Hi, we've got a rental firm lined up that hires delivery equipment to campuses and housing estates. They want a driverless parcel locker vehicle: staff fill it, it drives to a stop, and people take out their own parcel with a code. We'd build 150 a year at a middling price. It gets hard use from people who don't own it, so repairs must be quick. A battery change should take ten minutes on site without lifting gear.

It needs at least 24 separate lockers. Ten must take a 330 x 250 x 160 mm box and the rest one of 330 x 250 x 80, with no locker floor above 1.35 m. Payload is 100 kg, with up to 100 N on any shelf. Keep it within 2.2 m long, 1.05 m wide and 1.65 m high, and under 260 kg empty for their trailers. It must turn round between walls 6 m apart and have 100 mm clear underneath when loaded. We need 12 km/h, a loaded start on a 15% ramp, holding there with the power off, and 30 km over five hours per charge. Sites allow 1 kW of drive, and their chargers are 48 V. It lives outdoors, -10 to 40 °C, with the electrics to IP54. If either end touches someone it must stop, and each end needs a stop button. When it's dead, staff must still be able to push it and get the parcels out.

They stock 10 inch wheels with 400 x 100 tyres, on four M10 studs on a 100 mm circle, so use those. The driving software is tied to a round lidar, 103 mm across and 72 high, on one central 1/4-20 screw. We have a general machining, fabrication, paint and assembly shop, plus the usual outside suppliers for castings, forgings, plastics, rubber, extrusions, springs and electronics.

# The design

## What the campus asks of it

The mass budget is 200 kg empty. A cautious estimate from the pieces gives 230 kg, so I size for 330 kg laden, about 810 N a wheel.

- **Ramp start, 15%:** 330 × 9.81 × 0.148 × 0.2 m = 96 N m at the axle, plus about 10 N m of rolling drag.
- **Bumps:** each spring presses with 1,050 N at ride height and 2,050 N at the end of its 20 mm stroke, so I allow 2 g.
- **Abuse:** someone pulls 100 N on the edge of an open door.

## Thirty doors in under two metres

| Choice | Taken | Alternative | Why it loses |
|---|---|---|---|
| Lockers | Back to back, 15 a side | All on one side | 24 lockers in six rows need a fourth 425 mm column: 1,926 + 425 = 2,351 mm, over 2.2 m |
| Turning | Steered front wheels | Skid steering | Scrub resists with about 0.8 × 3,230 N × 0.49 m = 1,270 N m; the drive can twist with 720 N × 0.345 m = 248 N m |
| Drive | One motor, 16:1 gears, differential | Two direct hub motors | Holding on the ramp takes a 48 N m brake in each wheel, against 6 N m on one motor shaft |
| Large covers | Vacuum forming | Injection moulding | 150 sets a year don't repay tools a metre long |

Each side has three columns, with two tall doors under three short ones. The highest locker floor is at 1,214 mm. The screen terminal closes the rear, and a sensor tower stands at the front. The battery lies low between the axles.

## Axles, steering and brakes

| Axis | Needs | Has |
|---|---|---|
| Drive | 106 N m | 10 × 16 × 0.9 = 144 N m peak |
| Parking brake | 96 N m | 10 × 16 = 160 N m |
| Steering rack, full lock | about 980 N | 1,000 N rated, 1,800 N peak |

The rack figure comes from 0.8 × 810 N × 55 mm = 36 N m a wheel, over levers of 63 and 87 mm. At 188 rpm the 400 mm tyre runs at 14 km/h. Each half shaft passes 72 N m through a 6 × 6 × 45 key: 7.2 kN over 270 mm² is 27 MPa. The front wheels overhang their two 6204 bearings, which stand 24 mm apart: on a bump the outer one takes 1,620 N × 65 / 24 = 4.4 kN, against a static rating of some 6.5 kN. Kerbs and hard bends can add to that, so it has to be tested.

The rear axle hangs on two trailing arms and a lateral rod. The front has double wishbones. The rear wheels move 30 mm each way, and the front ones 29, where their dampers stop. Four discs are worked by one actuator with two master cylinders, one for each axle, so a leak leaves the other pair.

The steering arms turn the inner wheel only 3 degrees more than the outer one. The tyres scrub a little at full lock, which I accept for a short, plain linkage.

## Doors without handles

Each door is a 1.2 mm pan with a welded box along its top against twist. A 6 mm rod hinges each column. A second rod, 45 mm away, stops the doors at 100 degrees: 100 N at 392 mm gives 871 N, shared by two hooked gussets. A spring opens the door and a solenoid latch holds it shut without power.

The smallest tall opening is 275 mm wide and 184 high. The short ones are 88 high. Depth is about 380.

## Being touched, and being dead

A rubber safety edge wraps each end, backed by a steel beam. At the rear it reaches 18 mm beyond the camera pod. Crushed flat, its rigid carrier still stands 2 mm beyond the pod. The edges and both stop buttons drop the main contactor and set the brakes.

Behind the locked terminal are six cords, each lifting the five bolts of one column, and a handle that frees the parking brake only while it's held up. One that stayed up could let the vehicle run away on a ramp.

The steering's 16:1 worm can't be counted on to give way to a push, so its front end is an 8 mm hexagon. A plugged hole in the front bumper and a steel tube lead a 550 mm crank to it, which staff bring and use with the key switch off. Full lock takes 50 / 63 × 16 = 13 turns from the middle. With 40% efficiency in the worm, the rack's 980 N over a 10 mm pinion asks 9.8 / 16 / 0.4 = 1.5 N m.

## What the pieces are made of

| Pieces | Material | Process | What it asks of the shape |
|---|---|---|---|
| Frame | Steel S235 and S355, mostly 40 and 30 mm square tube | Sawn, MIG welded, powder coated | Straight cuts; sleeves where bolts would crush a tube |
| Wishbones, pivot plate | S355, 8 mm | Laser cut | Joint seats reamed after welding |
| Knuckles, hubs | Aluminium 6061-T6 | Milled; turned | Bearing bores reached from one side |
| Walls, shelves, doors | Aluminium 5052-H32, 1.2 mm | Laser cut, folded | 1.2 mm bend radius, relieved corners |
| Terminal shell | 5052-H32, 1.5 mm | Punched, rolled | Louvres; 40 mm corners |
| Covers, skirts, bumpers | ASA, 2.5 mm | Vacuum formed, routed | Draft and rounded edges |
| Tower, light bar | HDPE, 4 mm | Rotomoulded | Hollow ears, even wall |
| Brake discs | Stainless 420 | Laser cut, hardened | Ground from 5 to 4 mm |
| Camera pod | PA12 | Powder printed | No tool |

Plastic moves with heat. The outer screws of the side covers sit in 8 mm slots, 585 mm at most from the fixed middle one: 585 × 0.00008 × 40 K = 1.9 mm, which is all the slot gives. The tower shell hangs from its roof beside the top scanners, and its floor floats 10 mm each way. Those two scanners stand on arms from a steel hoop, so the shell doesn't aim them.

**Bought:** transaxle, steering gear, dampers, calipers, latches, battery, sensors, screen and computers.

## Leads and hoses

Power runs along the right rail and data along the left. No lead crosses a door hinge, because the latches sit in the fixed posts. Motor leads and brake hoses hang in free loops where the suspension moves. Battery and power tray plug into a dock as they slide home, so neither trails a lead.

## Building and mending it

1. Weld and coat the frame; hang both axles, with the brake actuator and the steering.
2. Fit the belly plate, battery and tower.
3. Build the cabinet aside, lower it on six pads and bolt it down.
4. Slide in the power tray; add covers, terminal and wheels.

For a battery change, four screws free the hatch and two the tray, which slides out to the right; four more free the pack. A door change means undoing four nuts, sliding off the roof and drawing a rod, which is slow but leaves nothing to undo from outside.

## Check against the brief

- **Lockers:** met; 30, of which 12 large, and the boxes fit the tightest openings: 250 × 160 mm in 275 × 184, and 80 in 88.
- **Highest locker floor:** met, 1,214 mm of 1,350.
- **Payload and shelf load:** designed for 100 kg and 100 N; to be load tested.
- **Size:** met, 1,926 × 923 × 1,467 mm over safety edges and light bar, within 2,200 × 1,050 × 1,650.
- **Mass:** 200 kg budget, 230 kg estimated, 260 allowed; to be weighed.
- **Turning:** met by calculation, about 4.8 m of the 6 m between walls.
- **Clearance:** drawn 115 mm on round tyres, for 100 standing laden, which is how it's measured; if the tyres squash by over 15 mm, transaxle and ball joint screws must sit higher. On a full bump the front bulkhead drops below 90 for a moment.
- **Speed and ramp start:** met, 14 km/h for 12, and 144 against 106 N m.
- **Holding with the power off:** missed on ice. The brake has 160 against 96 N m, but it acts through the differential, so it holds only while both rear tyres grip: one icy tyre lets the vehicle roll away. The differential needs a lock that sets and frees with the brake, and how one lever frees both has to be worked out with the transaxle's maker. The other tyre must then hold 96 / 0.2 = 480 N alone, and nose down it carries less than 810 N; to be tested on wet ground.
- **Drive and supply:** met as rated, 1 kW and 48 V; starting on the ramp can briefly draw 48 × 80 = 3,840 W, so the buyer must say whether the sites' 1 kW covers peaks. If it does, the controller has to cap the power it draws, not the torque, and the vehicle climbs more slowly.
- **Range:** about 580 Wh of driving and 5 h × 220 W = 1,100 Wh of electronics, from 2,400 Wh; to be tested.
- **IP54 and temperature:** gaskets, filters and sealed units are chosen for it; to be tested. In full sun the black left skirt can pass the 40 K its slots allow, so they and its nut holes must be longer. Lithium cells mustn't be charged below 0 °C, so the pack needs a heater or a warm place.
- **Stop on touch:** missed at speed. An edge is fitted at each end, to be tested, but it can't absorb 12 km/h, so scanners must slow the vehicle first. That takes a safety-rated scanner at each end, which brakes without the driving software; its reach and its place in the covers are to be worked out. Peak drive against a post at one corner can bend the beam, so it needs a stronger tube or an arm nearer each corner.
- **Stop buttons:** met, one at each end.
- **Parcel release:** a cord for each column is fitted. The pull that five bolts on one cord need may reach 5 × 15 = 75 N plus friction, much for a 16 mm knob; it is to be tested, and a lever added if it's too stiff.
- **Pushing when dead:** the parking brake comes off while its handle is held up, and a hand crank turns the steering; to be tested.
- **Wheels and lidar:** met on four M10 studs, a 100 mm circle and a 1/4-20 screw; the stocked rims' offset, bore and nut seat are to be asked for.
- **Ten-minute battery change:** to be timed; the pack weighs 22 kg.
- **Quick repairs:** missed for the doors, which need the roof off; to be timed for the rest. Short pins, one at each shelf, must replace the long rod, and slide clear of an open door from inside while they still hold its neighbour. What keeps such a pin upright in a shelf of 1.2 mm has to be worked out.
- **Price:** not costed.

The model that follows doesn't have the differential lock, the safety-rated scanners, the short pins, the stronger bumper beams or the longer skirt slots yet, and each of them holds up its release.

design.py (build123d, millimetres) builds the pieces and their assembly, and ends with product, the parts list, where each made piece names the folder of its shop programs. Its other words: bodies: what moves as one, the first standing still; joins: how the copies of a body hold; joints: a tree, each at 0 in the pose drawn; stops: copies that meet at the end of a range; loops: pins that close a linkage; couples: gears, screws, belts and cables; rolls: how it runs on the floor; springs: their two ends; cables: drawn only; order: each copy with the way it comes from, and how far; show: about six seconds of the product at work; along: threaded on before the wire is fixed; bends: pressed aside as the other moves; carries: the load of its use; yearly: how many are made in a year; spec: the ratings, loads, sizes and flows of such a product; drives: what moves each axis; tools: tool points with their payload; unit: two parts of one bought reducer or screw; tolerances: datums, sizes and fits that matter, by piece. Part 1 of 6:

FILE: design.py
"""Driverless parcel locker vehicle: x to its right, y forward, z up, from the road under the middle of the rear axle."""

import contextlib
import functools
import math

from build123d import *


CUT, KEEP = Mode.SUBTRACT, Mode.INTERSECT
SIDES = (1, -1)  # right, left

# ---- Main sizes
HALF = 400  # half the body's width
WHEELBASE = 985
REAR_TRACK, FRONT_TRACK = 690, 640
TYRE_R, TYRE_W = 200, 100
AXLE_Z = TYRE_R
REAR_FACE, FRONT_FACE = -422, 1340
DECK_Z, ROOF_Z = 520, 1335

# ---- White covers and black skirts
COVER_T = 2.5  # wall after forming
COVER_X = 402
COVER_DRAFT = 1.2  # degrees
CORNER_R, EDGE_R = 42, 14
ARCH_R = 235
LIP_CENTRES, LIP_Z, LIP_R, LIP_H = (14, 988), 185, 256, 12  # foot of the raised trim round each arch
SKIRT_LOW, SKIRT_TOP, SILL_Z = 162, 498, 256
SKIRT_ENDS = (-108, 1244)
HATCH_Y = (255, 660)
SEAM = [(-180, 490), (-135, 392)]  # between the rear cover and the side covers
SEAM_GAP = 2
NOSE_Y = 1100  # where the front cover and the tower begin
REAR_LOW, REAR_GROOVE = 240, (396, 452)
FRONT_LOW, FRONT_GROOVE = 256, (420, 520)
GROOVE_DEPTH, GROOVE_END = 55, 205
LAMP_X, REAR_LAMP_Z, FRONT_LAMP_Z = 305, 325, 347
LAMP_POCKET, STOP_POCKET, POCKET_DEPTH = 100, 58, 12
STOP_X, STOP_RISE = 140, 27  # the stop button lies this much above the lamps
SONAR_X = 215  # front only
REAR_WINDOW, FRONT_WINDOW = (366, 449), (390, 500)  # for the scanners
WINDOW_W = 112
SIDE_SCREW_Y, COVER_SCREW_Z = (-95, 490, 1040), 480
SIDE_SLOT_L = 8  # under the heads of the two outer screws
BAND_SCREW_X, BAND_SCREW_Z = 205, 485
SKIRT_SCREW_Z, SKIRT_SCREW_OFF = (345, 420), 11
MARKER_Y, MARKER_Z = 730, 450
HATCH_KNOB = (290, 325)  # y, z

# ---- Bumpers
BUMPER_X, BUMPER_FLAT, BUMPER_R, WING_DRAFT = 420, 160, 80, 1.5
REAR_BUMPER = dict(out=66, low=152, top=252, hump=310, end=194)  # out: from the white face; end: where its wings end
FRONT_BUMPER = dict(out=24, low=164, top=274, hump=330, end=104)
STRIP_W, STRIP_H, STRIP_UP = 16, 20, 18  # its middle lies this far above the bumper's lower edge
EDGE_CARRIERS = {"rear": 26, "front": 16}  # rigid, behind each strip: even crushed flat, the safety edge stands beyond pod, camera and scanner
BEAM, BEAM_WALL, BEAM_R, BEAM_GAP, BUMPER_ARM = 20, 1.5, 70, 0.5, 25  # steel tube behind each contact strip, and its arms
TAB_W, TAB_REACH, TAB_T = 20, 48, 5  # tapped tabs that carry bumpers and rear cover
PLATE_W, PLATE_H, PLATE_Z, PLATE_SCREW_X = 290, 92, 228, 120
AMBER_X, AMBER_Z = 284, 216

# ---- Scanner pods
SCANNER_D, SCANNER_H = 103, 72
REAR_SCANNER = (0, -446, 374)
FRONT_SCANNER = (0, 1296, 398)
POD_R, POD_OUT, POD_T, POD_SCREW_X = 70, 90, 3, 45
HOOD_Z, CUP_Z = (438, 505), (330, 382)
POD_CAMERA_Z, POD_CAMERA_SUNK, POD_BOSS = 472, 5, 11

# ---- Tower and light bar
SHELL_T = 4
TOWER_Z, TOWER_FLOAT = (488, 1328), 10  # the shell hangs by its roof, and its floor is free to rise or sink by this
NOSE_TOP, HOOP_SEAT = TOWER_Z[0] - TOWER_FLOAT, TOWER_Z[0] + SHELL_T + TOWER_FLOAT
TOWER_R, EAR_OUT, EAR_SWEEP = 50, 58, 1.8  # the ear's rear edge runs 1.8 forward for each 1 outward
EAR_START, EAR_R, EAR_ANGLE, EAR_EDGE_R = 1150, 137, 52, 14
TOP_SCANNER = (398, 1236)
SCANNER_ARM, SCANNER_ARM_LEAN, SCANNER_ARM_L, SCANNER_ARM_HOLES = 20, 50, 300, (230, 286)  # from each scanner down to the hoop
FOOT_D, FOOT_HOLE = 84, 90  # the shell has side play round the scanners' feet
SIDE_CAMERA_Y, SIDE_CAMERA_Z = 1258, (603, 855)
CAMERA_PLATE, CAMERA_PLATE_AT, CAMERA_PLATE_SCREW_Z = (68, 88), (1256, 596), 573  # round the lower side cameras
STEREO, STEREO_BASE, STEREO_Y, CAMERA_WINDOW = (160, 30, 30), 120, 1313, (170, 34)  # front camera on the hoop, and its window in the lid
SERVICE_OPENING, SERVICE_Z, LID_LAP, LID_T, LID_SUNK = (610, 700), 890, 25, 1.5, 8  # in the front face
SEAL_T, SEAL_GAP = 3, 2  # foam tape under lid and light bar, and the heads of the rivet nuts down to which it is squeezed
BAR_Y, BAR_Z, BAR_CROWN, BAR_CORNER, NECK_HALF = 1170, (1410, 1452), 15, 64, 205
BAR_SEAM = (380, 1.6, 0.6)  # across its rear face, between wing and neck
BAR_LAMP_X, BAR_LAMP = 254, (204, 26)
BAR_SLOT_X, BAR_SLOT = (368, 383, 398, 412, 425, 437), (6, 20)
NECK_SCREWS = [(x, y) for x in (-150, 150) for y in (1200, 1290)]

# ---- Terminal
TERMINAL_T, TERMINAL_R = 1.5, 40
TERMINAL_Y, TERMINAL_LOW = (-420, -266), 523
RECESS_HALF, RECESS_Z, SCREEN_LEAN = 198, (930, 1277), 17
SCREEN, SCREEN_BEZEL, SCREEN_UP = (340, 272), 6, 166  # its opening, the rim that shows in it, and how far up the slope its middle lies
SCREEN_STUDS = [(a * x, b * v) for x, v in ((187, 110), (80, 155)) for a in SIDES for b in SIDES]
LOUVRE, LOUVRE_Y, LOUVRE_Z = (72, 14, 5), -332, (560, 588, 616, 1112, 1142, 1172)
FACE_CAMERA_Z, FACE_CAMERA = 1306, (26, 40)
SPEAKER_X, SPEAKER_Z, SPEAKER_HOLE, SPEAKER_PITCH = 255, 1288, 3, 6
READER_Z, READER = 862, (50, 30)
ANTENNA_Y = -350
TIE_Z, TIE_Y, TIE_T = (650, 1275), (-304, -270), 2
TERMINAL_PIVOT, TERMINAL_SWING, TERMINAL_PIN = Vector(391.5, -290), 90, (6, 14)  # it swings open to the right for service
LOCK_Y, LOCK_RISE, LOCK_STROKE, LOCK_L, KEEPER_X, KEEPER_T = -236, 14, 11, 27, -370, 4  # two key locks in the left corner post hold it shut

# ---- Cabinet
T = 1.2  # its sheet, also the inside bend radius
CABINET_Y = (-262, 1096)
FIRST_WALL, COLUMN = -210, 425
WALL_Y = [FIRST_WALL + k * COLUMN for k in range(4)]
FLOOR_Z, TALL, SHORT = 595, 205, 104
DOOR_PITCHES = (TALL, TALL, SHORT, SHORT, SHORT)
LEVELS = [FLOOR_Z + sum(DOOR_PITCHES[:k]) for k in range(6)]
DOOR_GAP, ROW_GAP, DOOR_DEPTH, DOOR_SWING = 3, 4, 16, 100
WINDOW_L, WINDOW_H = 325, {TALL: 98, SHORT: 40}
PANE_T, PANE_LAP = 2, 8
FOOT_Y, FOOT_L = (-135, 360, 825), (100, 30, 100)
PAD_D, PAD_X = 24, 372
SILL_HOLE, SILL_HOLE_Y = 8, (78, 556, 1034)
ROOF_SEAM, STRAP_W = 1.5, 30

# ---- Frame
RAIL, BAR, TUBE_WALL, PLATE = 40, 30, 2, 4  # large and small square tube, their wall, and the steel plate
LIGHT_WALL, DECK_T = 1.5, 1  # of the tubes that are short or carry little, and the sheet that covers the frame
RAIL_X, RAIL_Y, FRAME_TOP, FRAME_LOW = 377, (-205, 1098), 508, 160
TAIL_Y, TAIL_POST_X, TAIL_BAR_Y, SPINE_X = -150, 130, -330, 45
BULKHEAD_GAP, BULKHEAD_LOW = 126, 118
SHIM = 1  # each welded fork is wider than what it holds by one of these a side; they are picked from 0.3 to 1.5 to fill it
NOSE_X, HOOP_X, HOOP_Y, HOOP_D, HOOP_TOP, STAY_X = 125, 260, 1220, 25, 1150, 120
STAY_SCREW_Z = HOOP_TOP - 26  # where the hoop's stays are screwed to the cabinet
TRAY_T, TRAY_Z, BELLY_T, BELLY_TOP = 2, 366, 1.5, 438

# ---- Running gear
BUMP, DAMPER_L, DAMPER_STROKE, LUG_H, BALL_W, BALL_WASHER = 30, 250, 20, 26.5, 20, 2
PIVOT_X, ARM_L, ARM_RISE, ARM_T = 90, 175, 65, 8  # wishbones, above and below the axle
KINGPIN_X = PIVOT_X + ARM_L
FRONT_DAMPER_X = (208, 143)  # lower and upper eye
REAR_DAMPER = (250, 85)
RACK_BACK, RACK_RISE, RACK_END, RACK_TRAVEL, PINION_R, WORM_RATIO = 100, 30, 125, 50, 10, 16
RACK_BALL_AHEAD, ARM_BALL = 14, (-12, -94)  # the tie rod's ends, from the rack's axis and from the steering axis: it stays 40 degrees off its arm
LATERAL_X, LATERAL_Z = (-TAIL_POST_X, 200), 260
GEAR_STAGES, GEAR_CENTRES, GEAR_LEAN = (4, 4), (80, 128), 53  # last and first stage; countershaft and motor from the axle
DISC_D, DISC_T, DISC_STOCK = 160, 4, 5  # the brake disc is ground on both faces from thicker plate

# ---- Ways for cables and air
LANE_X, LANE_Z, LANE_Y, LANE_PITCH = 327, 461, 1150, 10
TRUNK_HOLE, TOWER_TRUNK_HOLE, DECK_LEAD, FLOOR_LEAD = 40, 50, (250, -100), (250, -238)
BRAKE_HANDLE, BRAKE_LEAD = (100, -238), (161, -90)  # where the release cable of the motor's brake passes the cabinet's floor and the deck
FAN, FAN_PITCH, FILTER, FANS = 80, 71.5, (96, 14), [(200, 590), (-200, 1170)]  # x, z in the tower's lid: the lower one blows in, the upper one out


# ======== Ways of drawing ========


def tan(degrees):
    return math.tan(math.radians(degrees))


def polar(r, degrees):
    return r * math.cos(math.radians(degrees)), r * math.sin(math.radians(degrees))


def outline(*points):
    """A sketch face through corners (u, v) or (u, v, radius)."""
    corners, runs = [Vector(*p[:2]) for p in points], []
    for k, p in enumerate(points):
        here, r = corners[k], p[2] if len(p) > 2 else 0
        a, b = (corners[k - 1] - here).normalized(), (corners[(k + 1) % len(points)] - here).normalized()
        half = math.radians(a.get_angle(b)) / 2
        runs.append((here + a * r / math.tan(half), here + (a + b).normalized() * (r / math.sin(half) - r), here + b * r / math.tan(half)) if r else (here,))
    edges = []
    for run, after in zip(runs, runs[1:] + runs[:1]):
        edges += [Edge.make_three_point_arc(*run)] if len(run) > 1 else []
        edges += [Edge.make_line(run[-1], after[0])] if (run[-1] - after[0]).length > 1e-6 else []
    face = Face(Wire(edges))
    return face if face.normal_at().Z > 0 else -face


def beside(points, gap):
    """The line through points, moved to its left by gap; radii follow."""
    ways = [(Vector(*b[:2]) - Vector(*a[:2])).normalized() for a, b in zip(points, points[1:])]
    moved = []
    for p, a, b in zip(points, ways[:1] + ways, ways + ways[-1:]):
        out = Vector(-a.Y - b.Y, a.X + b.X) * (gap / (1 + a.dot(b)))
        moved.append((p[0] + out.X, p[1] + out.Y, p[2] - gap * math.copysign(1, a.cross(b).Z) if len(p) > 2 and p[2] else 0))
    return moved


def bent(points, t, r=None):
    """The section of a sheet t thick that lies left of the line through points, with inside bend radius r."""
    line = [points[0]]
    for a, p, b in zip(points, points[1:], points[2:]):
        left = (p[0] - a[0]) * (b[1] - p[1]) > (p[1] - a[1]) * (b[0] - p[0])
        line.append((*p, (r or t) + t * left))
    line.append(points[-1])
    return outline(*line, *beside(line, t)[::-1])


def both_ways(points):
    """The right half of an outline, and its mirror image."""
    return [*points, *((-p[0], *p[1:]) for p in points[::-1])]


def pad(w, h, r=0, at=(0, 0)):
    return outline(*((at[0] + a * w / 2, at[1] + b * h / 2, r) for a, b in ((-1, -1), (1, -1), (1, 1), (-1, 1))))


def disc(d, at=(0, 0)):
    return Pos(*at) * Face(Wire.make_circle(d / 2))


def along_x(face, x0, x1, mode=Mode.ADD):
    """Extrudes a sketch in (y, z)."""
    extrude(Plane.YZ.offset(x0) * face, x1 - x0, dir=(1, 0, 0), mode=mode)


def along_y(face, y0, y1, mode=Mode.ADD):
    """Extrudes a sketch in (x, z)."""
    extrude(Plane.XZ.offset(-y0) * face, y1 - y0, dir=(0, 1, 0), mode=mode)


def along_z(face, z0, z1, mode=Mode.ADD):
    """Extrudes a sketch in (x, y)."""
    extrude(Plane.XY.offset(z0) * face, z1 - z0, dir=(0, 0, 1), mode=mode)


def block(x, y, z, mode=Mode.ADD):
    """A box between the faces (from, to) on each axis."""
    add(Solid.make_box(*(abs(b - a) for a, b in (x, y, z)), Plane((min(x), min(y), min(z)))), mode=mode)


def studs(d, way, length, places, mode=Mode.ADD):
    add([Solid.make_cylinder(d / 2, length, Plane(p, z_dir=way)) for p in places], mode=mode)


def holes(d, way, depth, places):
    studs(d, way, depth, places, CUT)


def turn(*profile, mode=Mode.ADD):
    """Revolves a profile (radius, z) about z."""
    revolve(Plane.XZ * outline(*profile), Axis.Z, mode=mode)


def creases(part, least=15):
    """The edges at which two faces meet at an angle."""
    faces = {}
    for face in part.faces():
        for edge in face.edges():
            faces.setdefault(edge, []).append(face)
    return ShapeList(e for e, f in faces.items() if len(f) == 2 and f[0].normal_at(e @ 0.5).get_angle(f[1].normal_at(e @ 0.5)) > least)


def bolt_circle(d, count, start=0, z=0):
    return [(*polar(d / 2, start + k * 360 / count), z) for k in range(count)]


def facing(at, way, across=None):
    """The place at a point whose z axis looks along way."""
    return Plane(at, x_dir=across, z_dir=way).location


X, Y, Z = Vector(1, 0, 0), Vector(0, 1, 0), Vector(0, 0, 1)
SHEET_PILOT, SHEET_CLEAR = 3.3, 4.8  # for tapping screws of 4.2
SMALL_PILOT, SMALL_CLEAR = 2.3, 3.4  # and of 2.9
CLEAR = {3: 3.4, 4: 4.5, 5: 5.5, 6: 6.6, 8: 9, 10: 10.5}  # holes for screws
RIVET_HOLE, CAMERA_HOLE, STOP_HOLE, SONAR_HOLE = 4.2, 16.5, 22.3, 19
PIN_PRESS = 0.02  # a hole that grips an ISO 2338 m6 pin is reamed this much under it


def sided(p, side):
    return Vector(side * p.X, p.Y, p.Z)


def upright(p, way, foot=-Z):
    """A plate at p that looks along way, with its -y edge toward foot."""
    return facing(p, way, way.cross(foot))


def holes_at(d, depth, places):
    """Holes from each place against its z axis."""
    add([place * Pos(0, 0, -depth) * Solid.make_cylinder(d / 2, depth + 1) for place in places], mode=CUT)


# ======== Covers, skirts, bumpers, tower and light bar ========
# Each has a body that takes an inset w: 0 gives its outside, its wall gives the room inside.

REAR_DEPTH, FRONT_DEPTH = SEAM[1][0] - REAR_FACE, FRONT_FACE - NOSE_Y
REAR_END = Pos(0, REAR_FACE, 0)  # end pieces are drawn with their face on y = 0, looking toward -y
FRONT_END = Pos(0, FRONT_FACE, 0) * Rot(0, 0, 180)
SEAM_DEPTH = SEAM[0][0] - REAR_FACE
LAMP_SCREW_OFF, LAMP_HOLE = 28, 30
REAR_SIDE_SCREW_Y, NOSE_SCREW_X, NOSE_SCREW_Z = -196, NOSE_X, NOSE_TOP - BAR / 2
REAR_LOW_SCREW = (-172, FRAME_TOP - RAIL - TAB_REACH)  # y, z
CAP_T, GROOVE_FLARE, GROOVE_RUN_OUT = 5, 8, 28
GROOVE_LEAN = math.degrees(math.atan2(GROOVE_FLARE, GROOVE_END - GROOVE_RUN_OUT - GROOVE_DEPTH))  # of the groove's floor along the sides
NOSE_BAR_HALF = COVER_X - GROOVE_DEPTH + (FRONT_FACE - HOOP_Y - GROOVE_DEPTH) * tan(GROOVE_LEAN) - (COVER_T + CAP_T) / polar(1, GROOVE_LEAN)[0]
NOSE_BAR_ENDS = [upright((s * NOSE_BAR_HALF, HOOP_Y, NOSE_SCREW_Z), sided(Vector(*polar(1, GROOVE_LEAN)), s)) for s in SIDES]
NOSE_SIDE_SCREWS = [end * Pos(0, 0, CAP_T + COVER_T) for end in NOSE_BAR_ENDS]


def cover_half(y):
    """Half the width of an end cover, y behind its face."""
    return COVER_X - (SEAM_DEPTH - y) * tan(COVER_DRAFT)


def end_plan(w, depth):
    return outline(*both_ways([(cover_half(w) - w, w, CORNER_R - w), (cover_half(depth) - w, depth)]))


@functools.cache
def end_body(w, low, groove, lamp_z, top):
    """A tub with a groove round it, through which the scanner looks, and pockets for two lamps and the stop button."""
    depth, slope = REAR_DEPTH + 25, tan(COVER_DRAFT)
    with BuildPart() as slot:
        along_x(outline((-20, groove[0] - w), (depth, groove[0] - w + depth * slope), (depth, groove[1] + w - depth * slope), (-20, groove[1] + w)), -440, 440)
        inner = COVER_X - GROOVE_DEPTH
        core = [(0, GROOVE_DEPTH), (inner, GROOVE_DEPTH, 40), (inner + GROOVE_FLARE, GROOVE_END - GROOVE_RUN_OUT, 25), (470, GROOVE_END + 40), (470, depth + 10)]
        along_z(outline(*both_ways(beside(core, w)[1:])), 0, 700, CUT)
        fillet([e for e in creases(slot.part) if e.center().Y > 0 and abs(e.center().X) < 439], 9 + w)
    with BuildPart() as body:
        along_z(end_plan(w, depth), low - 60, top + 20)
        along_x(outline((-10, low - 30), (depth + 10, low - 45), (depth + 10, top - w + (depth + 10 - SEAM_DEPTH) * slope), (-10, top - w - (SEAM_DEPTH + 10) * slope)), -440, 440, KEEP)
        blend = lambda r: fillet([e for e in creases(body.part) if e.bounding_box().min.Z > low and e.center().Y < depth - 1], r)
        blend(EDGE_R - w)
        add(slot.part, mode=CUT)
        blend(6 - w)
        for x, z, d in ((-LAMP_X, lamp_z, LAMP_POCKET), (LAMP_X, lamp_z, LAMP_POCKET), (STOP_X, lamp_z + STOP_RISE, STOP_POCKET)):
            pocket = beside([(d / 2 + 2, -10), (d / 2 - 3, POCKET_DEPTH, 3), (0, POCKET_DEPTH)], -w)
            add(facing((x, 0, z), Y) * Solid.revolve(Plane.XZ * outline((0, -10), *pocket), 360, Axis.Z), mode=CUT)
        blend(4.5 - w)
    return body.part


def rear_body(w):
    return end_body(w, REAR_LOW, REAR_GROOVE, REAR_LAMP_Z, DECK_Z)


def front_body(w):
    return end_body(w, FRONT_LOW, FRONT_GROOVE, FRONT_LAMP_Z, FRONT_GROOVE[1] + 60)


def scanner_window(z):
    return pad(WINDOW_W, z[1] - z[0], 8, (0, sum(z) / 2))


def lamp_holes(z):
    holes(LAMP_HOLE, Y, 30, [(s * LAMP_X, 0, z) for s in SIDES])
    holes(SMALL_CLEAR, Y, 30, [(s * LAMP_X + k * LAMP_SCREW_OFF, 0, z) for s in SIDES for k in SIDES])
    holes(STOP_HOLE, Y, 30, [(STOP_X, 0, z + STOP_RISE)])


def behind_seam(gap):
    """In (y, z): all that lies behind the seam of the rear cover."""
    return outline((-500, 100), *beside([(SEAM[1][0], 100), SEAM[1], SEAM[0], (SEAM[0][0], 600)], -gap), (-500, 600))


POD_SCREWS = [(s * POD_SCREW_X, 0, z) for z in (POD_CAMERA_Z + 16, CUP_Z[0] + 16) for s in SIDES]
POD_CABLE_HOLE = 20


def make_rear_cover():
    with BuildPart() as cover:
        add(rear_body(0))
        add(rear_body(COVER_T), mode=CUT)
        block((-500, 500), (-10, 400), (REAR_LOW, 600), KEEP)
        along_x(Pos(-REAR_FACE, 0) * behind_seam(0), -500, 500, KEEP)
        along_x(disc(2 * ARCH_R, (-REAR_FACE, AXLE_Z)), -500, 500, CUT)
        along_y(scanner_window(REAR_WINDOW), -1, GROOVE_DEPTH + 20, CUT)
        lamp_holes(REAR_LAMP_Z)
        holes(SMALL_CLEAR, Y, 10, POD_SCREWS)
        holes(POD_CABLE_HOLE, Y, 10, [(0, 0, POD_CAMERA_Z + 4)])
        holes(CLEAR[5], Y, 10, [(s * BAND_SCREW_X, 0, BAND_SCREW_Z) for s in SIDES])
        for s in SIDES:
            holes(SHEET_CLEAR, -s * X, 10, [(s * (COVER_X + 2), REAR_SIDE_SCREW_Y - REAR_FACE, COVER_SCREW_Z)])
            holes(CLEAR[5], -s * X, 10, [(s * (COVER_X + 2), REAR_LOW_SCREW[0] - REAR_FACE, REAR_LOW_SCREW[1])])
    return cover.part


def make_front_cover():
    with BuildPart() as cover:
        add(front_body(0))
        add(front_body(COVER_T), mode=CUT)
        block((-500, 500), (-10, FRONT_DEPTH), (FRONT_LOW, NOSE_TOP - 1), KEEP)
        along_x(disc(2 * LIP_R + 4, (FRONT_FACE - LIP_CENTRES[1], LIP_Z)), -500, 500, CUT)
        along_y(scanner_window(FRONT_WINDOW), -1, GROOVE_DEPTH + 20, CUT)
        lamp_holes(FRONT_LAMP_Z)
        holes(SONAR_HOLE, Y, 10, [(s * SONAR_X, 0, FRONT_LAMP_Z + STOP_RISE) for s in SIDES])
        holes(CRANK_HOLE, Y, 10, [(-CRANK.X, 0, CRANK.Z)])
        holes(CLEAR[5], Y, 10, [(s * NOSE_SCREW_X, GROOVE_DEPTH - 2, NOSE_SCREW_Z) for s in SIDES])
        holes_at(CLEAR[5], 4, [FRONT_END.inverse() * where for where in NOSE_SIDE_SCREWS])
    return cover.part


SIDE_COVER_IN = 339


def side_body(w):
    with BuildPart() as body:
        top = [(COVER_X, 330), (COVER_X, DECK_Z - 0.5, EDGE_R), (SIDE_COVER_IN - 20, DECK_Z + 4)]
        along_y(outline(*beside(top, w), (SIDE_COVER_IN - 20.5, 330)), SEAM[0][0] - 50, NOSE_Y + 50)
    return body.part


def side_cover_cuts():
    """In (y, z): what is trimmed off a side cover."""
    lips = pad(LIP_CENTRES[1] - LIP_CENTRES[0] + 2 * LIP_R + 4, 2 * LIP_R + 4, LIP_R + 2, (sum(LIP_CENTRES) / 2, LIP_Z))
    return [lips, disc(2 * ARCH_R, (0, AXLE_Z)), behind_seam(SEAM_GAP)]


def pad_notches():
    """In (x, y): they let a side cover slide in under the cabinet and grow along it."""
    return [pad(3 * PAD_D + 2, PAD_D + 2 * SEAM_GAP, 0, (PAD_X - PAD_D, y)) for y in FOOT_Y]


def side_slots():
    """In (y, z): side covers and skirts grow along the steel rail in them, from the middle screw."""
    return [pad(SIDE_SLOT_L, SHEET_CLEAR, SHEET_CLEAR / 2, (y, COVER_SCREW_Z)) for y in SIDE_SCREW_Y[::2]]


def side_screw_holes():
    holes(SHEET_CLEAR, -X, 10, [(COVER_X, SIDE_SCREW_Y[1], COVER_SCREW_Z)])
    for slot in side_slots():
        along_x(slot, COVER_X - 10, COVER_X, CUT)


def make_right_side_cover():
    with BuildPart() as cover:
        add(side_body(0))
        add(side_body(COVER_T), mode=CUT)
        block((SIDE_COVER_IN, 500), (-500, NOSE_Y - SEAM_GAP), (SEAM[1][1], 600), KEEP)
        for cut in side_cover_cuts():
            along_x(cut, 300, 500, CUT)
        side_screw_holes()
        for notch in pad_notches():
            along_z(notch, DECK_Z - 10, DECK_Z + 5, CUT)
    return cover.part


def mirrored(part):
    with BuildPart() as left:
        add(part.mirror(Plane.YZ))
    return left.part


def make_left_side_cover():
    return mirrored(make_right_side_cover())


SKIRT_X = COVER_X - COVER_T  # the flat of the skirt lies behind the side cover


@functools.cache
def skirt_body(w):
    """A panel whose flat field is sunk between the trims of the two arches and the sill."""
    slope = 38  # of the field's rim, from the x axis
    lean = w * tan(45 - slope / 2)
    with BuildSketch() as field:
        add(pad(1700, 400, 0, (sum(LIP_CENTRES) / 2, SILL_Z + 200)))
        add([disc(2 * LIP_R - 8, (y, LIP_Z)) for y in LIP_CENTRES], mode=CUT)
        fillet([v for v in field.vertices() if abs(v.Y - SILL_Z) < 1 and -300 < v.X < 1300], 18)
        if w:
            offset(amount=lean, kind=Kind.INTERSECTION)
    with BuildPart() as body:
        along_y(outline((SKIRT_X - 62, SKIRT_LOW - 22 + w), (SKIRT_X + LIP_H - w, SKIRT_LOW - 2 + w, 12 - w), (SKIRT_X + LIP_H - w, SKIRT_TOP + 50), (SKIRT_X - 62, SKIRT_TOP + 50)), SKIRT_ENDS[0] - 50, SKIRT_ENDS[1] + 60)
        with BuildPart(mode=CUT) as sunk:
            extrude(Plane.YZ.offset(SKIRT_X - w) * field.sketch.face(), LIP_H + 4, taper=-slope)
            fillet(sunk.edges().group_by(Axis.X)[0], 5 + w)
        fillet([e for e in creases(body.part) if e.bounding_box().min.X > SKIRT_X + LIP_H - w - 0.1 and SKIRT_ENDS[0] - 49 < e.center().Y < SKIRT_ENDS[1] + 59 and e.center().Z < SKIRT_TOP], 8 - w)
    return body.part


def skirt_cuts():
    """In (y, z): the two arches, and what lies ahead of the front trim."""
    ahead = (pad(300, 600, 0, (NOSE_Y + 140, 300)) - (disc(2 * LIP_R, (LIP_CENTRES[1], LIP_Z)) & pad(600, 400, 0, (NOSE_Y, AXLE_Z + 210)))).face()
    corner = [v for v in ahead.vertices() if v.X < NOSE_Y and 300 < v.Y < SKIRT_TOP]
    return [disc(2 * ARCH_R, (0, AXLE_Z)), disc(2 * ARCH_R, (WHEELBASE, AXLE_Z)), ahead.fillet_2d(6, corner)]


CHARGE_INLET, KEY_SWITCH, M5_NUT_HOLE, M5_NUT_HEAD = (460, 410), (530, 410), 7, (8, 0.5)
SKIRT_SCREWS = [(y + k * SKIRT_SCREW_OFF, z) for y in HATCH_Y for k in SIDES for z in SKIRT_SCREW_Z]


def skirt(y0, y1, top=SKIRT_TOP, tuck=0, play=0.5):
    """tuck: how far its lower edge runs in under the frame; play: of its holes on the heads of the rivet nuts."""
    with BuildPart() as part:
        add(skirt_body(0))
        add(skirt_body(COVER_T), mode=CUT)
        block((SKIRT_X - COVER_T - tuck, 500), (y0, y1), (100, top), KEEP)
        for cut in skirt_cuts():
            along_x(cut, 300, 500, CUT)
        holes(M5_NUT_HEAD[0] + play, -X, 10, [(COVER_X, y, z) for y, z in SKIRT_SCREWS])
        side_screw_holes()
    return part.part


def make_rear_skirt():
    return skirt(SKIRT_ENDS[0], HATCH_Y[0] - 1)


def make_battery_hatch():
    with BuildPart() as part:
        add(skirt(HATCH_Y[0] + 1, HATCH_Y[1] - 1, LIP_Z + LIP_R, tuck=3))
        holes(SHEET_CLEAR, -X, 10, [(COVER_X, *HATCH_KNOB)])
    return part.part


def make_hatch_knob():
    with BuildPart() as knob:
        turn((0, 0), (6, 0), (6, 4), (10, 6, 1), (10, 12, 3), (0, 12))
        holes(SHEET_PILOT, Z, 8, [(0, 0, 0)])
    return knob.part


def make_front_skirt():
    return skirt(HATCH_Y[1] + 1, SKIRT_ENDS[1])


def make_left_skirt():
    with BuildPart() as part:
        add(mirrored(skirt(*SKIRT_ENDS, tuck=0.3, play=1.5)))
        holes(CAMERA_HOLE, X, 10, [(-COVER_X, *p) for p in (CHARGE_INLET, KEY_SWITCH)])
    return part.part


def bumper_line(out, depth):
    """A bumper's plan, from its left wing round to its right one."""
    right = [(BUMPER_FLAT, -out, 120), (BUMPER_X - 4, -8, BUMPER_R), (BUMPER_X - 4 + (depth + 8) * tan(WING_DRAFT), depth)]
    return [*((-p[0], *p[1:]) for p in right[::-1]), *right]


@functools.cache
def bumper_body(w, out, low, top, hump, end):
    crest = beside([(500, top), (275, top, 70), (165, hump, 70), (-165, hump, 70), (-275, top, 70), (-500, top)], w)
    with BuildPart() as body:
        along_z(outline(*beside(bumper_line(out, end + 20), w)), low - 60, hump + 30)
        with BuildPart(mode=KEEP):
            extrude(Plane.XZ.offset(100) * Pos(0, -3.5) * outline(*crest, (-500, low - 100), (500, low - 100)), 400, dir=(0, 1, tan(2)))
        along_x(outline((-100, low - 25), (300, low - 45), (300, 0), (-100, 0)), -500, 500, CUT)
        fillet([e for e in creases(body.part) if e.bounding_box().min.Z > low and e.center().Y < end + 19], 15 - w)
    return body.part


def bumper_screws(out, low, end, **_):
    """Places on its outside, over the tabs of its beam: two in its face, and one in each wing."""
    y, z = end - 24, low + STRIP_UP + BEAM / 2 + TAB_REACH
    wing, way = Vector(*bumper_line(out, y)[-1], z), Vector(*polar(1, -WING_DRAFT))
    return [upright((s * PLATE_SCREW_X, -out, z), -Y) for s in SIDES] + [upright(sided(wing, s), sided(way, s)) for s in SIDES]


def bumper(out, low, top, hump, end):
    with BuildPart() as part:
        add(bumper_body(0, out, low, top, hump, end))
        add(bumper_body(COVER_T, out, low, top, hump, end), mode=CUT)
        block((-500, 500), (-100, end), (low, 500), KEEP)
        along_z(end_plan(-1, end + 30), top - 25, hump + 20, CUT)  # it closes round the white cover
        holes_at(CLEAR[5], 4, bumper_screws(out, low, end))
    return part.part


def make_rear_bumper():
    return bumper(**REAR_BUMPER)


def make_front_bumper():
    with BuildPart() as part:
        add(bumper(**FRONT_BUMPER))
        holes(CRANK_HOLE, Y, 4, [(-CRANK.X, -FRONT_BUMPER["out"], CRANK.Z)])
    return part.part


def strip_line(out, end, **_):
    return bumper_line(out, max(end - 65, 84))


def edge_carrier(deep, out, low, end, **_):
    line = strip_line(out, end)
    with BuildPart() as carrier:
        along_z(outline(*line, *beside(line, -deep)[::-1]), low + STRIP_UP - STRIP_H / 2, low + STRIP_UP + STRIP_H / 2)
    return carrier.part


def make_rear_edge_carrier():
    return edge_carrier(EDGE_CARRIERS["rear"], **REAR_BUMPER)


def make_front_edge_carrier():
    return edge_carrier(EDGE_CARRIERS["front"], **FRONT_BUMPER)


def contact_strip(carrier, out, low, end, **_):
    """A rubber safety edge, bent round the bumper's foot on its carrier."""
    line = beside(strip_line(out, end), -carrier)
    with BuildPart() as strip:
        along_z(outline(*line, *beside(line, -STRIP_W)[::-1]), low + STRIP_UP - STRIP_H / 2, low + STRIP_UP + STRIP_H / 2)
        inner = outline(*beside(line, -STRIP_W + 1), (BUMPER_X, 400), (-BUMPER_X, 400))
        fillet([e for f in strip.faces().filter_by(Axis.Z) for e in f.edges() if not inner.is_inside((e.center().X, e.center().Y, 0)) and e.center().Y < line[0][1] - 0.6], 9)
    return strip.part


def make_rear_contact_strip():
    return contact_strip(EDGE_CARRIERS["rear"], **REAR_BUMPER)


def make_front_contact_strip():
    return contact_strip(EDGE_CARRIERS["front"], **FRONT_BUMPER)


def pod(z0, z1, closed):
    """A round nose on the rear cover, shut at the top (1) or at the bottom (0), with two screw bosses."""
    nose, scanner = -POD_OUT, REAR_SCANNER[1] - REAR_FACE
    plan = lambda w, back: outline((POD_R - w, back), (-POD_R + w, back), (-POD_R + w, nose + w, POD_R - w), (POD_R - w, nose + w, POD_R - w))
    with BuildPart() as part:
        along_z(plan(0, 0), z0, z1)
        fillet([e for e in part.edges().group_by(Axis.Z)[-closed] if e.center().Y < -1], 18 if closed else 8)
        with BuildPart(mode=CUT) as room:
            along_z(plan(POD_T, 5), *((z0 - 1, z1 - POD_T) if closed else (z0 + POD_T, z1 - POD_T)))
            fillet([e for e in room.edges().group_by(Axis.Z)[-closed] if e.center().Y < 4], 15 if closed else 5)
        for x, _, z in POD_SCREWS[2 - 2 * closed :][:2]:
            along_y(pad(10, 20, 4, (x, z + (5 if closed else -5))), -14, 0)
            holes(SMALL_PILOT, -Y, 12, [(x, 0, z)])
        if closed:
            studs(30, Y, POD_BOSS - 2, [(0, nose + 2, POD_CAMERA_Z)])
            for d, depth in ((CAMERA_HOLE, POD_BOSS), (22, POD_CAMERA_SUNK)):
                holes(d, Y, depth, [(0, nose, POD_CAMERA_Z)])
        else:
            along_z(pad(SCANNER_D + 3, 2 * SCANNER_D, SCANNER_D / 2 + 1.5, (0, scanner - 1.5 + SCANNER_D / 2)), z1 - POD_T - 1, z1, CUT)
    return part.part


def make_pod_hood():
    return pod(*HOOD_Z, 1)


def make_pod_cup():
    return pod(*CUP_Z, 0)


def tower_section(w, out, z):
    """The tower's plan where its ears stand out by out."""
    line = [(0, NOSE_Y), (HALF - 10, NOSE_Y, 9), (HALF + out, NOSE_Y + (10 + out) * EAR_SWEEP, 30), (HALF + out, FRONT_FACE, TOWER_R), (0, FRONT_FACE)]
    return Plane.XY.offset(z) * outline(*both_ways(beside(line, w)[1:-1]))


LID_SEAT, NECK_Z = FRONT_FACE - LID_SUNK, TOWER_Z[1] + SEAL_GAP
LID_SCREW_X, LID_SCREW_UP = (side / 2 + 15 for side in SERVICE_OPENING)
LID_SCREWS = [(s * LID_SCREW_X, SERVICE_Z + k * 200) for s in SIDES for k in (-1.5, -0.5, 0.5, 1.5)] + [(k * 220, SERVICE_Z + s * LID_SCREW_UP) for s in SIDES for k in (-1, 0, 1)]


def service_opening(lap=0):
    return pad(*(side + 2 * lap for side in SERVICE_OPENING), 20 + lap, (0, SERVICE_Z))


@functools.cache
def tower_body(w):
    """A flat box whose top flares into two ears: a hollow arc outward, and a small round one back to the upright."""
    flare = [(EAR_R - c, EAR_START + s) for c, s in (polar(EAR_R + w, EAR_ANGLE * k / 6) for k in range(7))]
    c, s = polar(EAR_R + EAR_EDGE_R, EAR_ANGLE)
    edge = [(EAR_R - c + a, EAR_START + s - b) for a, b in (polar(EAR_EDGE_R - w, EAR_ANGLE * (1 - k / 3)) for k in range(4))]
    with BuildPart() as body:
        extrude(tower_section(w, 0, TOWER_Z[0] + w), EAR_START - TOWER_Z[0] - w)
        for rows in (flare, edge):
            loft([tower_section(w, out + w, z) for out, z in rows])
        extrude(tower_section(w, edge[-1][0] + w, edge[-1][1]), TOWER_Z[1] - w - edge[-1][1])
        ends = body.edges().group_by(Axis.Z)
        fillet(ends[0] + ends[-1], 7 - w)
        with BuildPart(mode=CUT) as recess:  # of the lid
            extrude(Plane.XZ.offset(w - LID_SEAT) * service_opening(LID_LAP + 5 + w), -LID_SUNK - 5, taper=-5)
            fillet(recess.edges().group_by(Axis.Y)[0], 2 + w)
        fillet([e for e in creases(body.part) if e.bounding_box().min.Y > FRONT_FACE - w - 0.1 and e.bounding_box().max.X < HALF - TOWER_R - 1 and e.bounding_box().min.X > TOWER_R + 1 - HALF], 5 - w)
    return body.part


SCANNER_LEAD, STAY_HOLE, SLEEVE_HOLE = 34, 26, 26  # the grommets in both holes are thick enough to follow the shell as it grows
NECK_MID, NECK_LEAD, NECK_DRAIN_X, LEAD_HOLE, M6_NUT_HOLE = (0, 1245), (0, 1280), 182, 14, 9
HOOP_BOLTS = [(s * HOOP_X + k * 26, HOOP_Y) for s in SIDES for k in SIDES]
FAN_SCREWS = [(j * FAN_PITCH / 2, k * FAN_PITCH / 2) for j in SIDES for k in SIDES]
STEREO_Z = HOOP_TOP - HOOP_D / 2  # of its underside


def make_tower():
    with BuildPart() as tower:
        add(tower_body(0))
        add(tower_body(SHELL_T), mode=CUT)
        along_y(service_opening(), LID_SEAT - SHELL_T - 1, FRONT_FACE, CUT)
        holes(M6_NUT_HOLE, -Y, SHELL_T, [(x, LID_SEAT, z) for x, z in LID_SCREWS])
        for s in SIDES:
            holes(CAMERA_HOLE, -s * X, 10, [(s * HALF, SIDE_CAMERA_Y, z) for z in SIDE_CAMERA_Z])
            holes(SMALL_PILOT, -s * X, 10, [(s * HALF, SIDE_CAMERA_Y, CAMERA_PLATE_SCREW_Z)])
        top, low = (lambda d, places: holes(d, -Z, 10, [(*p, TOWER_Z[1]) for p in places])), (lambda d, places: holes(d, Z, 10, [(*p, TOWER_Z[0]) for p in places]))
        top(FOOT_HOLE, [(s * TOP_SCANNER[0], TOP_SCANNER[1]) for s in SIDES])
        top(LEAD_HOLE, [NECK_LEAD])
        top(CLEAR[6], NECK_SCREWS)
        holes(STAY_HOLE, Y, 10, [(s * STAY_X, NOSE_Y, STAY_SCREW_Z) for s in SIDES])
        low(SLEEVE_HOLE, HOOP_BOLTS)
        low(TOWER_TRUNK_HOLE, [(s * LANE_X, LANE_Y) for s in SIDES])
    return tower.part


def make_tower_lid():
    """Seen from the front. Its holes leave the shell room to grow in the sun."""
    with BuildPart() as lid:
        along_z(Pos(0, -SERVICE_Z) * service_opening(LID_LAP), 0, LID_T)
        holes(9, Z, LID_T, [(x, z - SERVICE_Z, 0) for x, z in LID_SCREWS])
        holes(FAN - 4, Z, LID_T, [(-x, z - SERVICE_Z, 0) for x, z in FANS])
        holes(CLEAR[4], Z, LID_T, [(a - x, b + z - SERVICE_Z, 0) for x, z in FANS for a, b in FAN_SCREWS])
        along_z(pad(*CAMERA_WINDOW, 8, (0, STEREO_Z + STEREO[2] / 2 - SERVICE_Z)), 0, LID_T, CUT)
    return lid.part


def make_camera_window():
    return flat(pad(*(side + 2 * PANE_LAP for side in CAMERA_WINDOW), 8), PANE_T)


def make_camera_plate():
    """In (y, z) about its camera; the left one is the right one turned over."""
    y, z = CAMERA_PLATE_AT[0] - SIDE_CAMERA_Y, CAMERA_PLATE_AT[1] - SIDE_CAMERA_Z[0]
    return flat(pad(*CAMERA_PLATE, 6, (y, z)), T, (CAMERA_HOLE, [(0, 0)]), (SMALL_CLEAR, [(0, CAMERA_PLATE_SCREW_Z - SIDE_CAMERA_Z[0])]))


def tape_loop(w, h, r):
    """Foam tape 6 wide, laid round an opening."""
    with BuildPart() as tape:
        along_z((pad(w + 12, h + 12, r + 6) - pad(w, h, r)).face(), 0, SEAL_T)
    return tape.part


def make_lid_gasket():
    return tape_loop(SERVICE_OPENING[0] + 2, SERVICE_OPENING[1] + 2, 21)


def make_neck_gasket():
    return tape_loop(324, 114, 12)


@functools.cache
def bar_body(w):
    """A crowned wing on a neck that flares into it."""
    x, z = HALF + EAR_OUT, BAR_Z[1]
    under = [(NECK_HALF, NECK_Z, 12), (NECK_HALF, BAR_Z[0], 38), (x + 20, BAR_Z[0])]
    with BuildPart() as body:
        along_z(outline(*both_ways([(x - w, BAR_Y + w, BAR_CORNER - w), (x - w, FRONT_FACE - w, TOWER_R - w)])), TOWER_Z[1] - 10, z + 40)
        side = [*beside([(0, NECK_Z), *under], w)[1:], (x + 20, z + 40)]
        along_y(outline(*both_ways(side)), BAR_Y - 10, FRONT_FACE + 10, KEEP)
        crown = (x**2 + BAR_CROWN**2) / (2 * BAR_CROWN)
        along_y(Rot(0, 0, -90) * disc(2 * (crown - w), (crown - z - BAR_CROWN, 0)), BAR_Y - 10, FRONT_FACE + 10, KEEP)
        fillet(creases(body.part), 8 - w)
        length, wide, deep = BAR_SEAM
        half = wide / 2 + w / 2  # the wall follows the seam inside
        along_x(outline((BAR_Y + w, BAR_Z[0] - half), (BAR_Y + w + deep, BAR_Z[0]), (BAR_Y + w, BAR_Z[0] + half)), -length / 2, length / 2, CUT)
    return body.part


BAR_MID, M3_NUT_HOLE, M3_NUT_HEAD = sum(BAR_Z) / 2, 5, 0.5
BAR_LAMP_SCREWS = [(s * BAR_LAMP_X + k * (BAR_LAMP[0] / 2 - 6), BAR_Y, BAR_MID) for s in SIDES for k in SIDES]


def bar_cuts():
    lamps = [pad(BAR_LAMP[0] - 26, BAR_LAMP[1] - 8, 3, (s * BAR_LAMP_X, BAR_MID)) for s in SIDES]
    return lamps + [pad(*BAR_SLOT, 2.5, (s * x, BAR_MID)) for s in SIDES for x in BAR_SLOT_X]


def make_light_bar():
    with BuildPart() as bar:
        add(bar_body(0))
        add(bar_body(SHELL_T), mode=CUT)
        for cut in bar_cuts():
            along_y(cut, BAR_Y - 1, BAR_Y + 36, CUT)
        holes(M3_NUT_HOLE, Y, 10, BAR_LAMP_SCREWS)
        holes(M6_NUT_HOLE, Z, 10, [(*p, NECK_Z) for p in NECK_SCREWS])
        holes(LEAD_HOLE, Z, 10, [(*NECK_LEAD, NECK_Z)])
        holes(5, Z, 10, [(s * NECK_DRAIN_X, NECK_MID[1], NECK_Z) for s in SIDES])  # rain from the slots drains outside the gasket
    return bar.part


# ======== Terminal ========

TERMINAL_IN = TERMINAL_Y[0] + TERMINAL_T
TERMINAL_TOP = ROOF_Z - TERMINAL_T
RECESS_BACK = TERMINAL_IN + (RECESS_Z[1] - RECESS_Z[0]) * tan(SCREEN_LEAN)
SCREEN_PLACE = Pos(0, TERMINAL_IN, RECESS_Z[0]) * Rot(90 - SCREEN_LEAN, 0, 0) * Pos(0, SCREEN_UP, 0)  # z looks at the user
SPEAKER_HOLES = [(a * SPEAKER_PITCH, b * SPEAKER_PITCH) for a in range(-2, 3) for b in range(-2, 3) if abs(a * b) < 4]
STUD_HOLE, CLINCH_HOLE, STANDOFF_HOLE = 4, 6.4, 4.2  # for self-clinching M4 studs, M5 nuts and M3 standoffs
REAR_WALL_FACE = FIRST_WALL - T / 2
HINGE_WASHER, HINGE_FOOT_X, HINGE_FOOT_DROP = (12, 6.4, 1.6), (318, 355), 34
HINGE_STUDS = [(x, 10 - HINGE_FOOT_DROP) for x in (326, 347)]  # x, and z from the bracket's top
HINGE_TOPS = [z - HINGE_WASHER[2] for z in TIE_Z]
HINGE_POST, HINGE_POST_Y, HINGE_POST_Z, CLEAT_Z = (25, 1.5), -227, (636, 1290), 1278  # a steel tube joins both hinges
POST_STUDS = [(x, z + down) for z in HINGE_TOPS for x, down in HINGE_STUDS] + [(x, CLEAT_Z - down) for x, down in HINGE_STUDS]


def make_terminal_shell():
    (l, w, h), (y0, y1) = LOUVRE, TERMINAL_Y
    hood = Pos(-l / 2, 0, -w / 2) * Solid.make_wedge(l, h, w, h, 0, l - h, 0)  # it rises along y, and is open below
    with BuildPart() as shell:
        along_z(bent([(-HALF, y1), (-HALF, y0), (HALF, y0), (HALF, y1)], TERMINAL_T, TERMINAL_R - TERMINAL_T), TERMINAL_LOW, TERMINAL_TOP)
        for cut in (pad(2 * RECESS_HALF, RECESS_Z[1] - RECESS_Z[0], 0, (0, sum(RECESS_Z) / 2)), pad(*READER, 0, (0, READER_Z)), pad(*FACE_CAMERA, FACE_CAMERA[0] / 2, (0, FACE_CAMERA_Z))):
            along_y(cut, y0, TERMINAL_IN, CUT)
        holes(SPEAKER_HOLE, Y, TERMINAL_T, [(s * SPEAKER_X + a, y0, SPEAKER_Z + b) for s in SIDES for a, b in SPEAKER_HOLES])
        for x, mode in ((HALF, Mode.ADD), (HALF - TERMINAL_T, CUT)):
            add([Pos(s * x, LOUVRE_Y, z) * Rot(0, 0, -90 * s) * hood for s in SIDES for z in LOUVRE_Z], mode=mode)
    return shell.part


def make_terminal_top():
    with BuildPart() as top:
        along_z(outline(*both_ways([(HALF, TERMINAL_Y[0], TERMINAL_R), (HALF, TERMINAL_Y[1])])), 0, TERMINAL_T)
        holes(CAMERA_HOLE, Z, TERMINAL_T, [(0, ANTENNA_Y, 0)])
    return top.part


def make_terminal_floor():
    return flat(outline(*both_ways([(HALF - TERMINAL_T, TERMINAL_IN, TERMINAL_R - TERMINAL_T), (HALF - TERMINAL_T, TERMINAL_Y[1])])), TERMINAL_T, (CLEAR[5], [tuple(CHECK_EYES[1])]))

def make_screen_hood():
    with BuildPart() as hood:
        along_x(bent([(TERMINAL_IN, RECESS_Z[1]), (RECESS_BACK, RECESS_Z[1]), (TERMINAL_IN, RECESS_Z[0])], TERMINAL_T), -RECESS_HALF, RECESS_HALF)
        extrude(SCREEN_PLACE * pad(*SCREEN, 2), -TERMINAL_T, mode=CUT)
        add([SCREEN_PLACE * Pos(x, v, -5) * Solid.make_cylinder(STUD_HOLE / 2, 10) for x, v in SCREEN_STUDS], mode=CUT)
    return hood.part


def make_hood_cheek():
    with BuildPart() as cheek:
        along_x(outline((TERMINAL_IN, RECESS_Z[0] - 2), (TERMINAL_IN + 4, RECESS_Z[0] - 2), (RECESS_BACK + 6, RECESS_Z[1] + 4, 2), (TERMINAL_IN, RECESS_Z[1] + 4)), 0, TERMINAL_T)
    return cheek.part


def make_terminal_tie():
    """It spans the shell; its right end sits on a hinge pin, and its left end carries a keeper."""
    inner, (y0, y1) = HALF - TERMINAL_T, TIE_Y
    with BuildPart() as tie:
        block((-inner, inner), (y0 + 5, y1), (0, TIE_T))
        along_x(bent([(y0 + TIE_T, -12), (y0 + TIE_T, 0), (y0 + 10, 0)], TIE_T), -300, 300)
        holes(TERMINAL_PIN[0] + 0.2, Z, TIE_T, [TERMINAL_PIVOT])
    return tie.part


def make_terminal_hinge():
    """A goose neck under z = 0: the shell's side swings round it, and stops on its edge."""
    (x0, x1), (x, y, _) = HINGE_FOOT_X, TERMINAL_PIVOT
    eye, wall = HALF - TERMINAL_T - x - 0.05, REAR_WALL_FACE
    with BuildPart() as hinge:
        along_z(outline((x0, wall - 12), (x0 + 12, y - 12, 20), (x - 18, y - 12, 20), (x + eye, y - eye, 6), (x + eye, y + eye, eye), (x - 32, y + eye, 4), (x1, wall - 40), (x1, wall - 12)), -PLATE, 0)
        along_x(bent([(wall, -HINGE_FOOT_DROP), (wall, 0), (wall - 14, 0)], PLATE), x0, x1)
        holes(TERMINAL_PIN[0] - PIN_PRESS, -Z, PLATE, [TERMINAL_PIVOT])
        holes(CLEAR[5], -Y, PLATE, [(u, wall, v) for u, v in HINGE_STUDS])  # a size up, for the pull of the welds
    return hinge.part


def make_hinge_post():
    """The moments of the two goose necks cancel in it, so the thin wall takes the terminal's weight in its own plane."""
    side, wall = HINGE_POST
    return tube(side, side, wall, HINGE_POST_Z[1] - HINGE_POST_Z[0])


def make_post_cleat():
    """It ties the post's head to the wall, close under the roof."""
    with BuildPart() as cleat:
        along_x(bent([(HINGE_POST_Y - 10, 0), (REAR_WALL_FACE, 0), (REAR_WALL_FACE, HINGE_FOOT_DROP)], PLATE), *HINGE_FOOT_X)
        holes(CLEAR[5], -Y, PLATE, [(u, REAR_WALL_FACE, -v) for u, v in HINGE_STUDS])
    return cleat.part


def make_check_eye():
    d, reach, t = CHECK_EYE
    return flat((disc(d) + pad(reach, 5, 0, (-reach / 2, 0))).face(), t, (5.3, [(0, 0)]))


def make_lock_keeper():
    """In (y, z) about its eye; it stands on a tie."""
    low, back = TIE_T - LOCK_RISE, TIE_Y[0] + 6 - LOCK_Y
    return flat(outline((back, low), (12, low, 6), (12, 12, 8), (back + 24, 12, 10), (back, low + 6)), KEEPER_T, (9, [(0, 0)]))


def make_terminal_lock():
    """A push lock: pressed in, its plunger stays in until the key frees it."""
    with BuildPart() as part:
        turn((4.05, -LOCK_L), (8, -LOCK_L), (8, 0), (10.5, 0), (10.5, 3, 1), (5.55, 3), (5.55, 1), (6.55, 1), (6.55, -14), (4.05, -14))
    return part.part


def make_lock_plunger():
    with BuildPart() as part:
        turn((0, -LOCK_L - 10), (3, -LOCK_L - 10), (4, -LOCK_L - 8.5), (4, -14), (6.5, -14), (6.5, 1 - LOCK_STROKE), (5.5, 1 - LOCK_STROKE), (5.5, 3), (0, 3))
        block((-3.5, 3.5), (-0.8, 0.8), (-6, 3), CUT)
    return part.part


def make_screen_gasket():
    return tape_loop(SCREEN[0] + 2, SCREEN[1] + 2, 2)


def make_louvre_mat():
    return foam((-42, 42), (-13, 13), (0, 8))


# ======== Cabinet ========

GRID_MID = sum(WALL_Y) / 4
HALVES = [Location(), Pos(0, GRID_MID, 0) * Rot(0, 0, 180) * Pos(0, -GRID_MID, 0)]
COLUMNS = [half * Pos(0, y, 0) for half in HALVES for y in WALL_Y[:3]]  # each from the wall on its latch side
HINGE_IN, HINGE_OFF, ROD_D, ROD_POINT = 9, 30, 6, 2  # the hinge rod, from the door's face and from its edge
HINGE = Pos(HALF - HINGE_IN, COLUMN - DOOR_GAP / 2 - HINGE_OFF, 0)
DOORS = [(column * Pos(0, 0, z), pitch) for column in COLUMNS for z, pitch in zip(LEVELS, DOOR_PITCHES)]
STOP_R, STOP_PLAY, TAIL_R = 45, 0.8, 52  # a second rod stands behind the doors' rims, and the hooked tail of each rim stops on it
STOP_ANGLE = -90 - math.degrees(math.asin((DOOR_DEPTH - HINGE_IN + ROD_D / 2 + STOP_PLAY) / STOP_R))
STOP_ROD = Vector(*polar(STOP_R, STOP_ANGLE))
RODS = [HINGE.position, HINGE.position + STOP_ROD]
ROD_HOLE, SILL_ROD_HOLE, BUSH_HOLE, BUSH_RIM, BUSH_FLANGE = 6.4, 11, 10, 13, 0.75
DOOR_LOW = T / 2 + BUSH_FLANGE  # a door stands on its lower bush, and has 1.3 of end play
CELL_H, RIB_Y = {TALL: 38, SHORT: 18}, -7.5  # the closed box along a door's top, and the rib by its hinge
PARK_Y, PARK_Z = (-66, -60), (11, 18)  # the finger behind which the wound spring is parked until its door hangs
CARCASS_X, RELIEF = HALF - 20.5, 2 * T + 0.8
FLOOR_TOP, ROOF_IN = FLOOR_Z + T / 2, ROOF_Z - T
CHECK_EYES, CHECK_EYE, CHECK_SWING = (Vector(-40, -240, FLOOR_TOP), Vector(40, -330, FLOOR_TOP)), (12, 22, 4), 87  # of the check cable, on cabinet and terminal
WALL_FLANGE, WALL_RIVET_OFF, WALL_RIVET_X, WALL_FLANGE_X = 22, 13, (-300, -100, 100, 300), 335
SHELF_FLANGE, SHELF_RIVET_X, TOP_RAIL_X, TOP_RIVET_X, RIVET_ROOM = 14, (40, 270), 222, (240, 270), 28  # a riveter's head needs this room beside a sheet
SHELF_RIVETS = [(x, z - RIVET_ROOM) for z in LEVELS[1:] for x in (SHELF_RIVET_X if z < LEVELS[-1] else TOP_RIVET_X)]
CENTRE_TABS = [(max(low + 6, FLOOR_Z + 20), high - RIVET_ROOM - 11 if high < LEVELS[-1] else high) for low, high in zip(LEVELS, LEVELS[1:])]  # between the shelves
CENTRE_RIVET_Y, CENTRE_RIVETS = (70, 170, 270, 370), [(RIVET_ROOM, z) for low, high in CENTRE_TABS for z in (low + 10, min(high - 10, ROOF_IN - RIVET_ROOM - 5))]
KEYHOLE, KEYHOLE_NECK = 5.4, 2.5  # of the flush studs that hold the roof
POST_W, POST_BACK, POST_SCREW_X, POST_SCREW_Z = 45, 316, 304, (660, 940, 1262)
POST_Z = (FLOOR_TOP + T + 0.4, LEVELS[-1] - 1)
CORNER_RIVET_X, CORNER_Z = 367, (FLOOR_TOP, LEVELS[-1] - T / 2)
CORNER_RIVET_Z = [sum(CORNER_Z) / 2 + k * 300 for k in SIDES]
LATCH_X, LATCH_OVER, LATCH_STROKE, LATCH_SCREW_Z, BOLT_OFF = 348, 7, 9, (6, 46), 16
STRIKER_Z, STRIKER_T, STRIKER_EYE = {TALL: 100, SHORT: 27}, 3, 12
RELEASE_EYE, RELEASE_X, RELEASE_Y, RELEASE_Z = Vector(12, -36, 12), (200, 225, 250), -228, 1250  # of a latch's lever, and the knobs of the release cords
RELEASE_RIVETS = [(x, RELEASE_Z - RIVET_ROOM) for x in RELEASE_X[::2]]
GASKET_T, GASKET_W, THRESHOLD = 6, 10, (10, 8)  # a door's rim sinks a quarter into the foam
THRESHOLD_Y = (POST_W + 0.5, HINGE.position.Y - TAIL_R - 1.5)
TONGUE_X, TONGUE_Y, WIPER_W = HALF - T - 1, THRESHOLD_Y[1] + 0.5, 12
BOLT_Y = POST_W - T - BOLT_OFF
STRIKER_AT = (LATCH_X + 0.8, BOLT_Y)
SILL, BASE_Z = (30, 25), FLOOR_Z - T / 2 - 25
LOCK_BOARD, LOCK_BOARD_HOLES = (170, 100), [(x, y) for x in (-80, 80) for y in (-45, 45)]
LOCK_SOCKETS = [(22 * k - 44, 30 - 26 * row) for row in range(3) for k in range(5)]  # a row for each column of doors
LOCK_BUS_SOCKETS = [(-70, 20), (-70, -10)]  # supply, RS-485 and address, in and out: the first board's outlet grounds the second one's address pin
LOCK_BOARDS = [facing((s * 265, REAR_WALL_FACE - 8 + T, 1130), -Y, X) for s in SIDES]


def door_sides(pitch):
    """y of its latch and hinge edges, and z of its lower and upper edges, about its hinge axis."""
    return HINGE_OFF + DOOR_GAP - COLUMN, HINGE_OFF, DOOR_LOW, DOOR_LOW + pitch - ROW_GAP
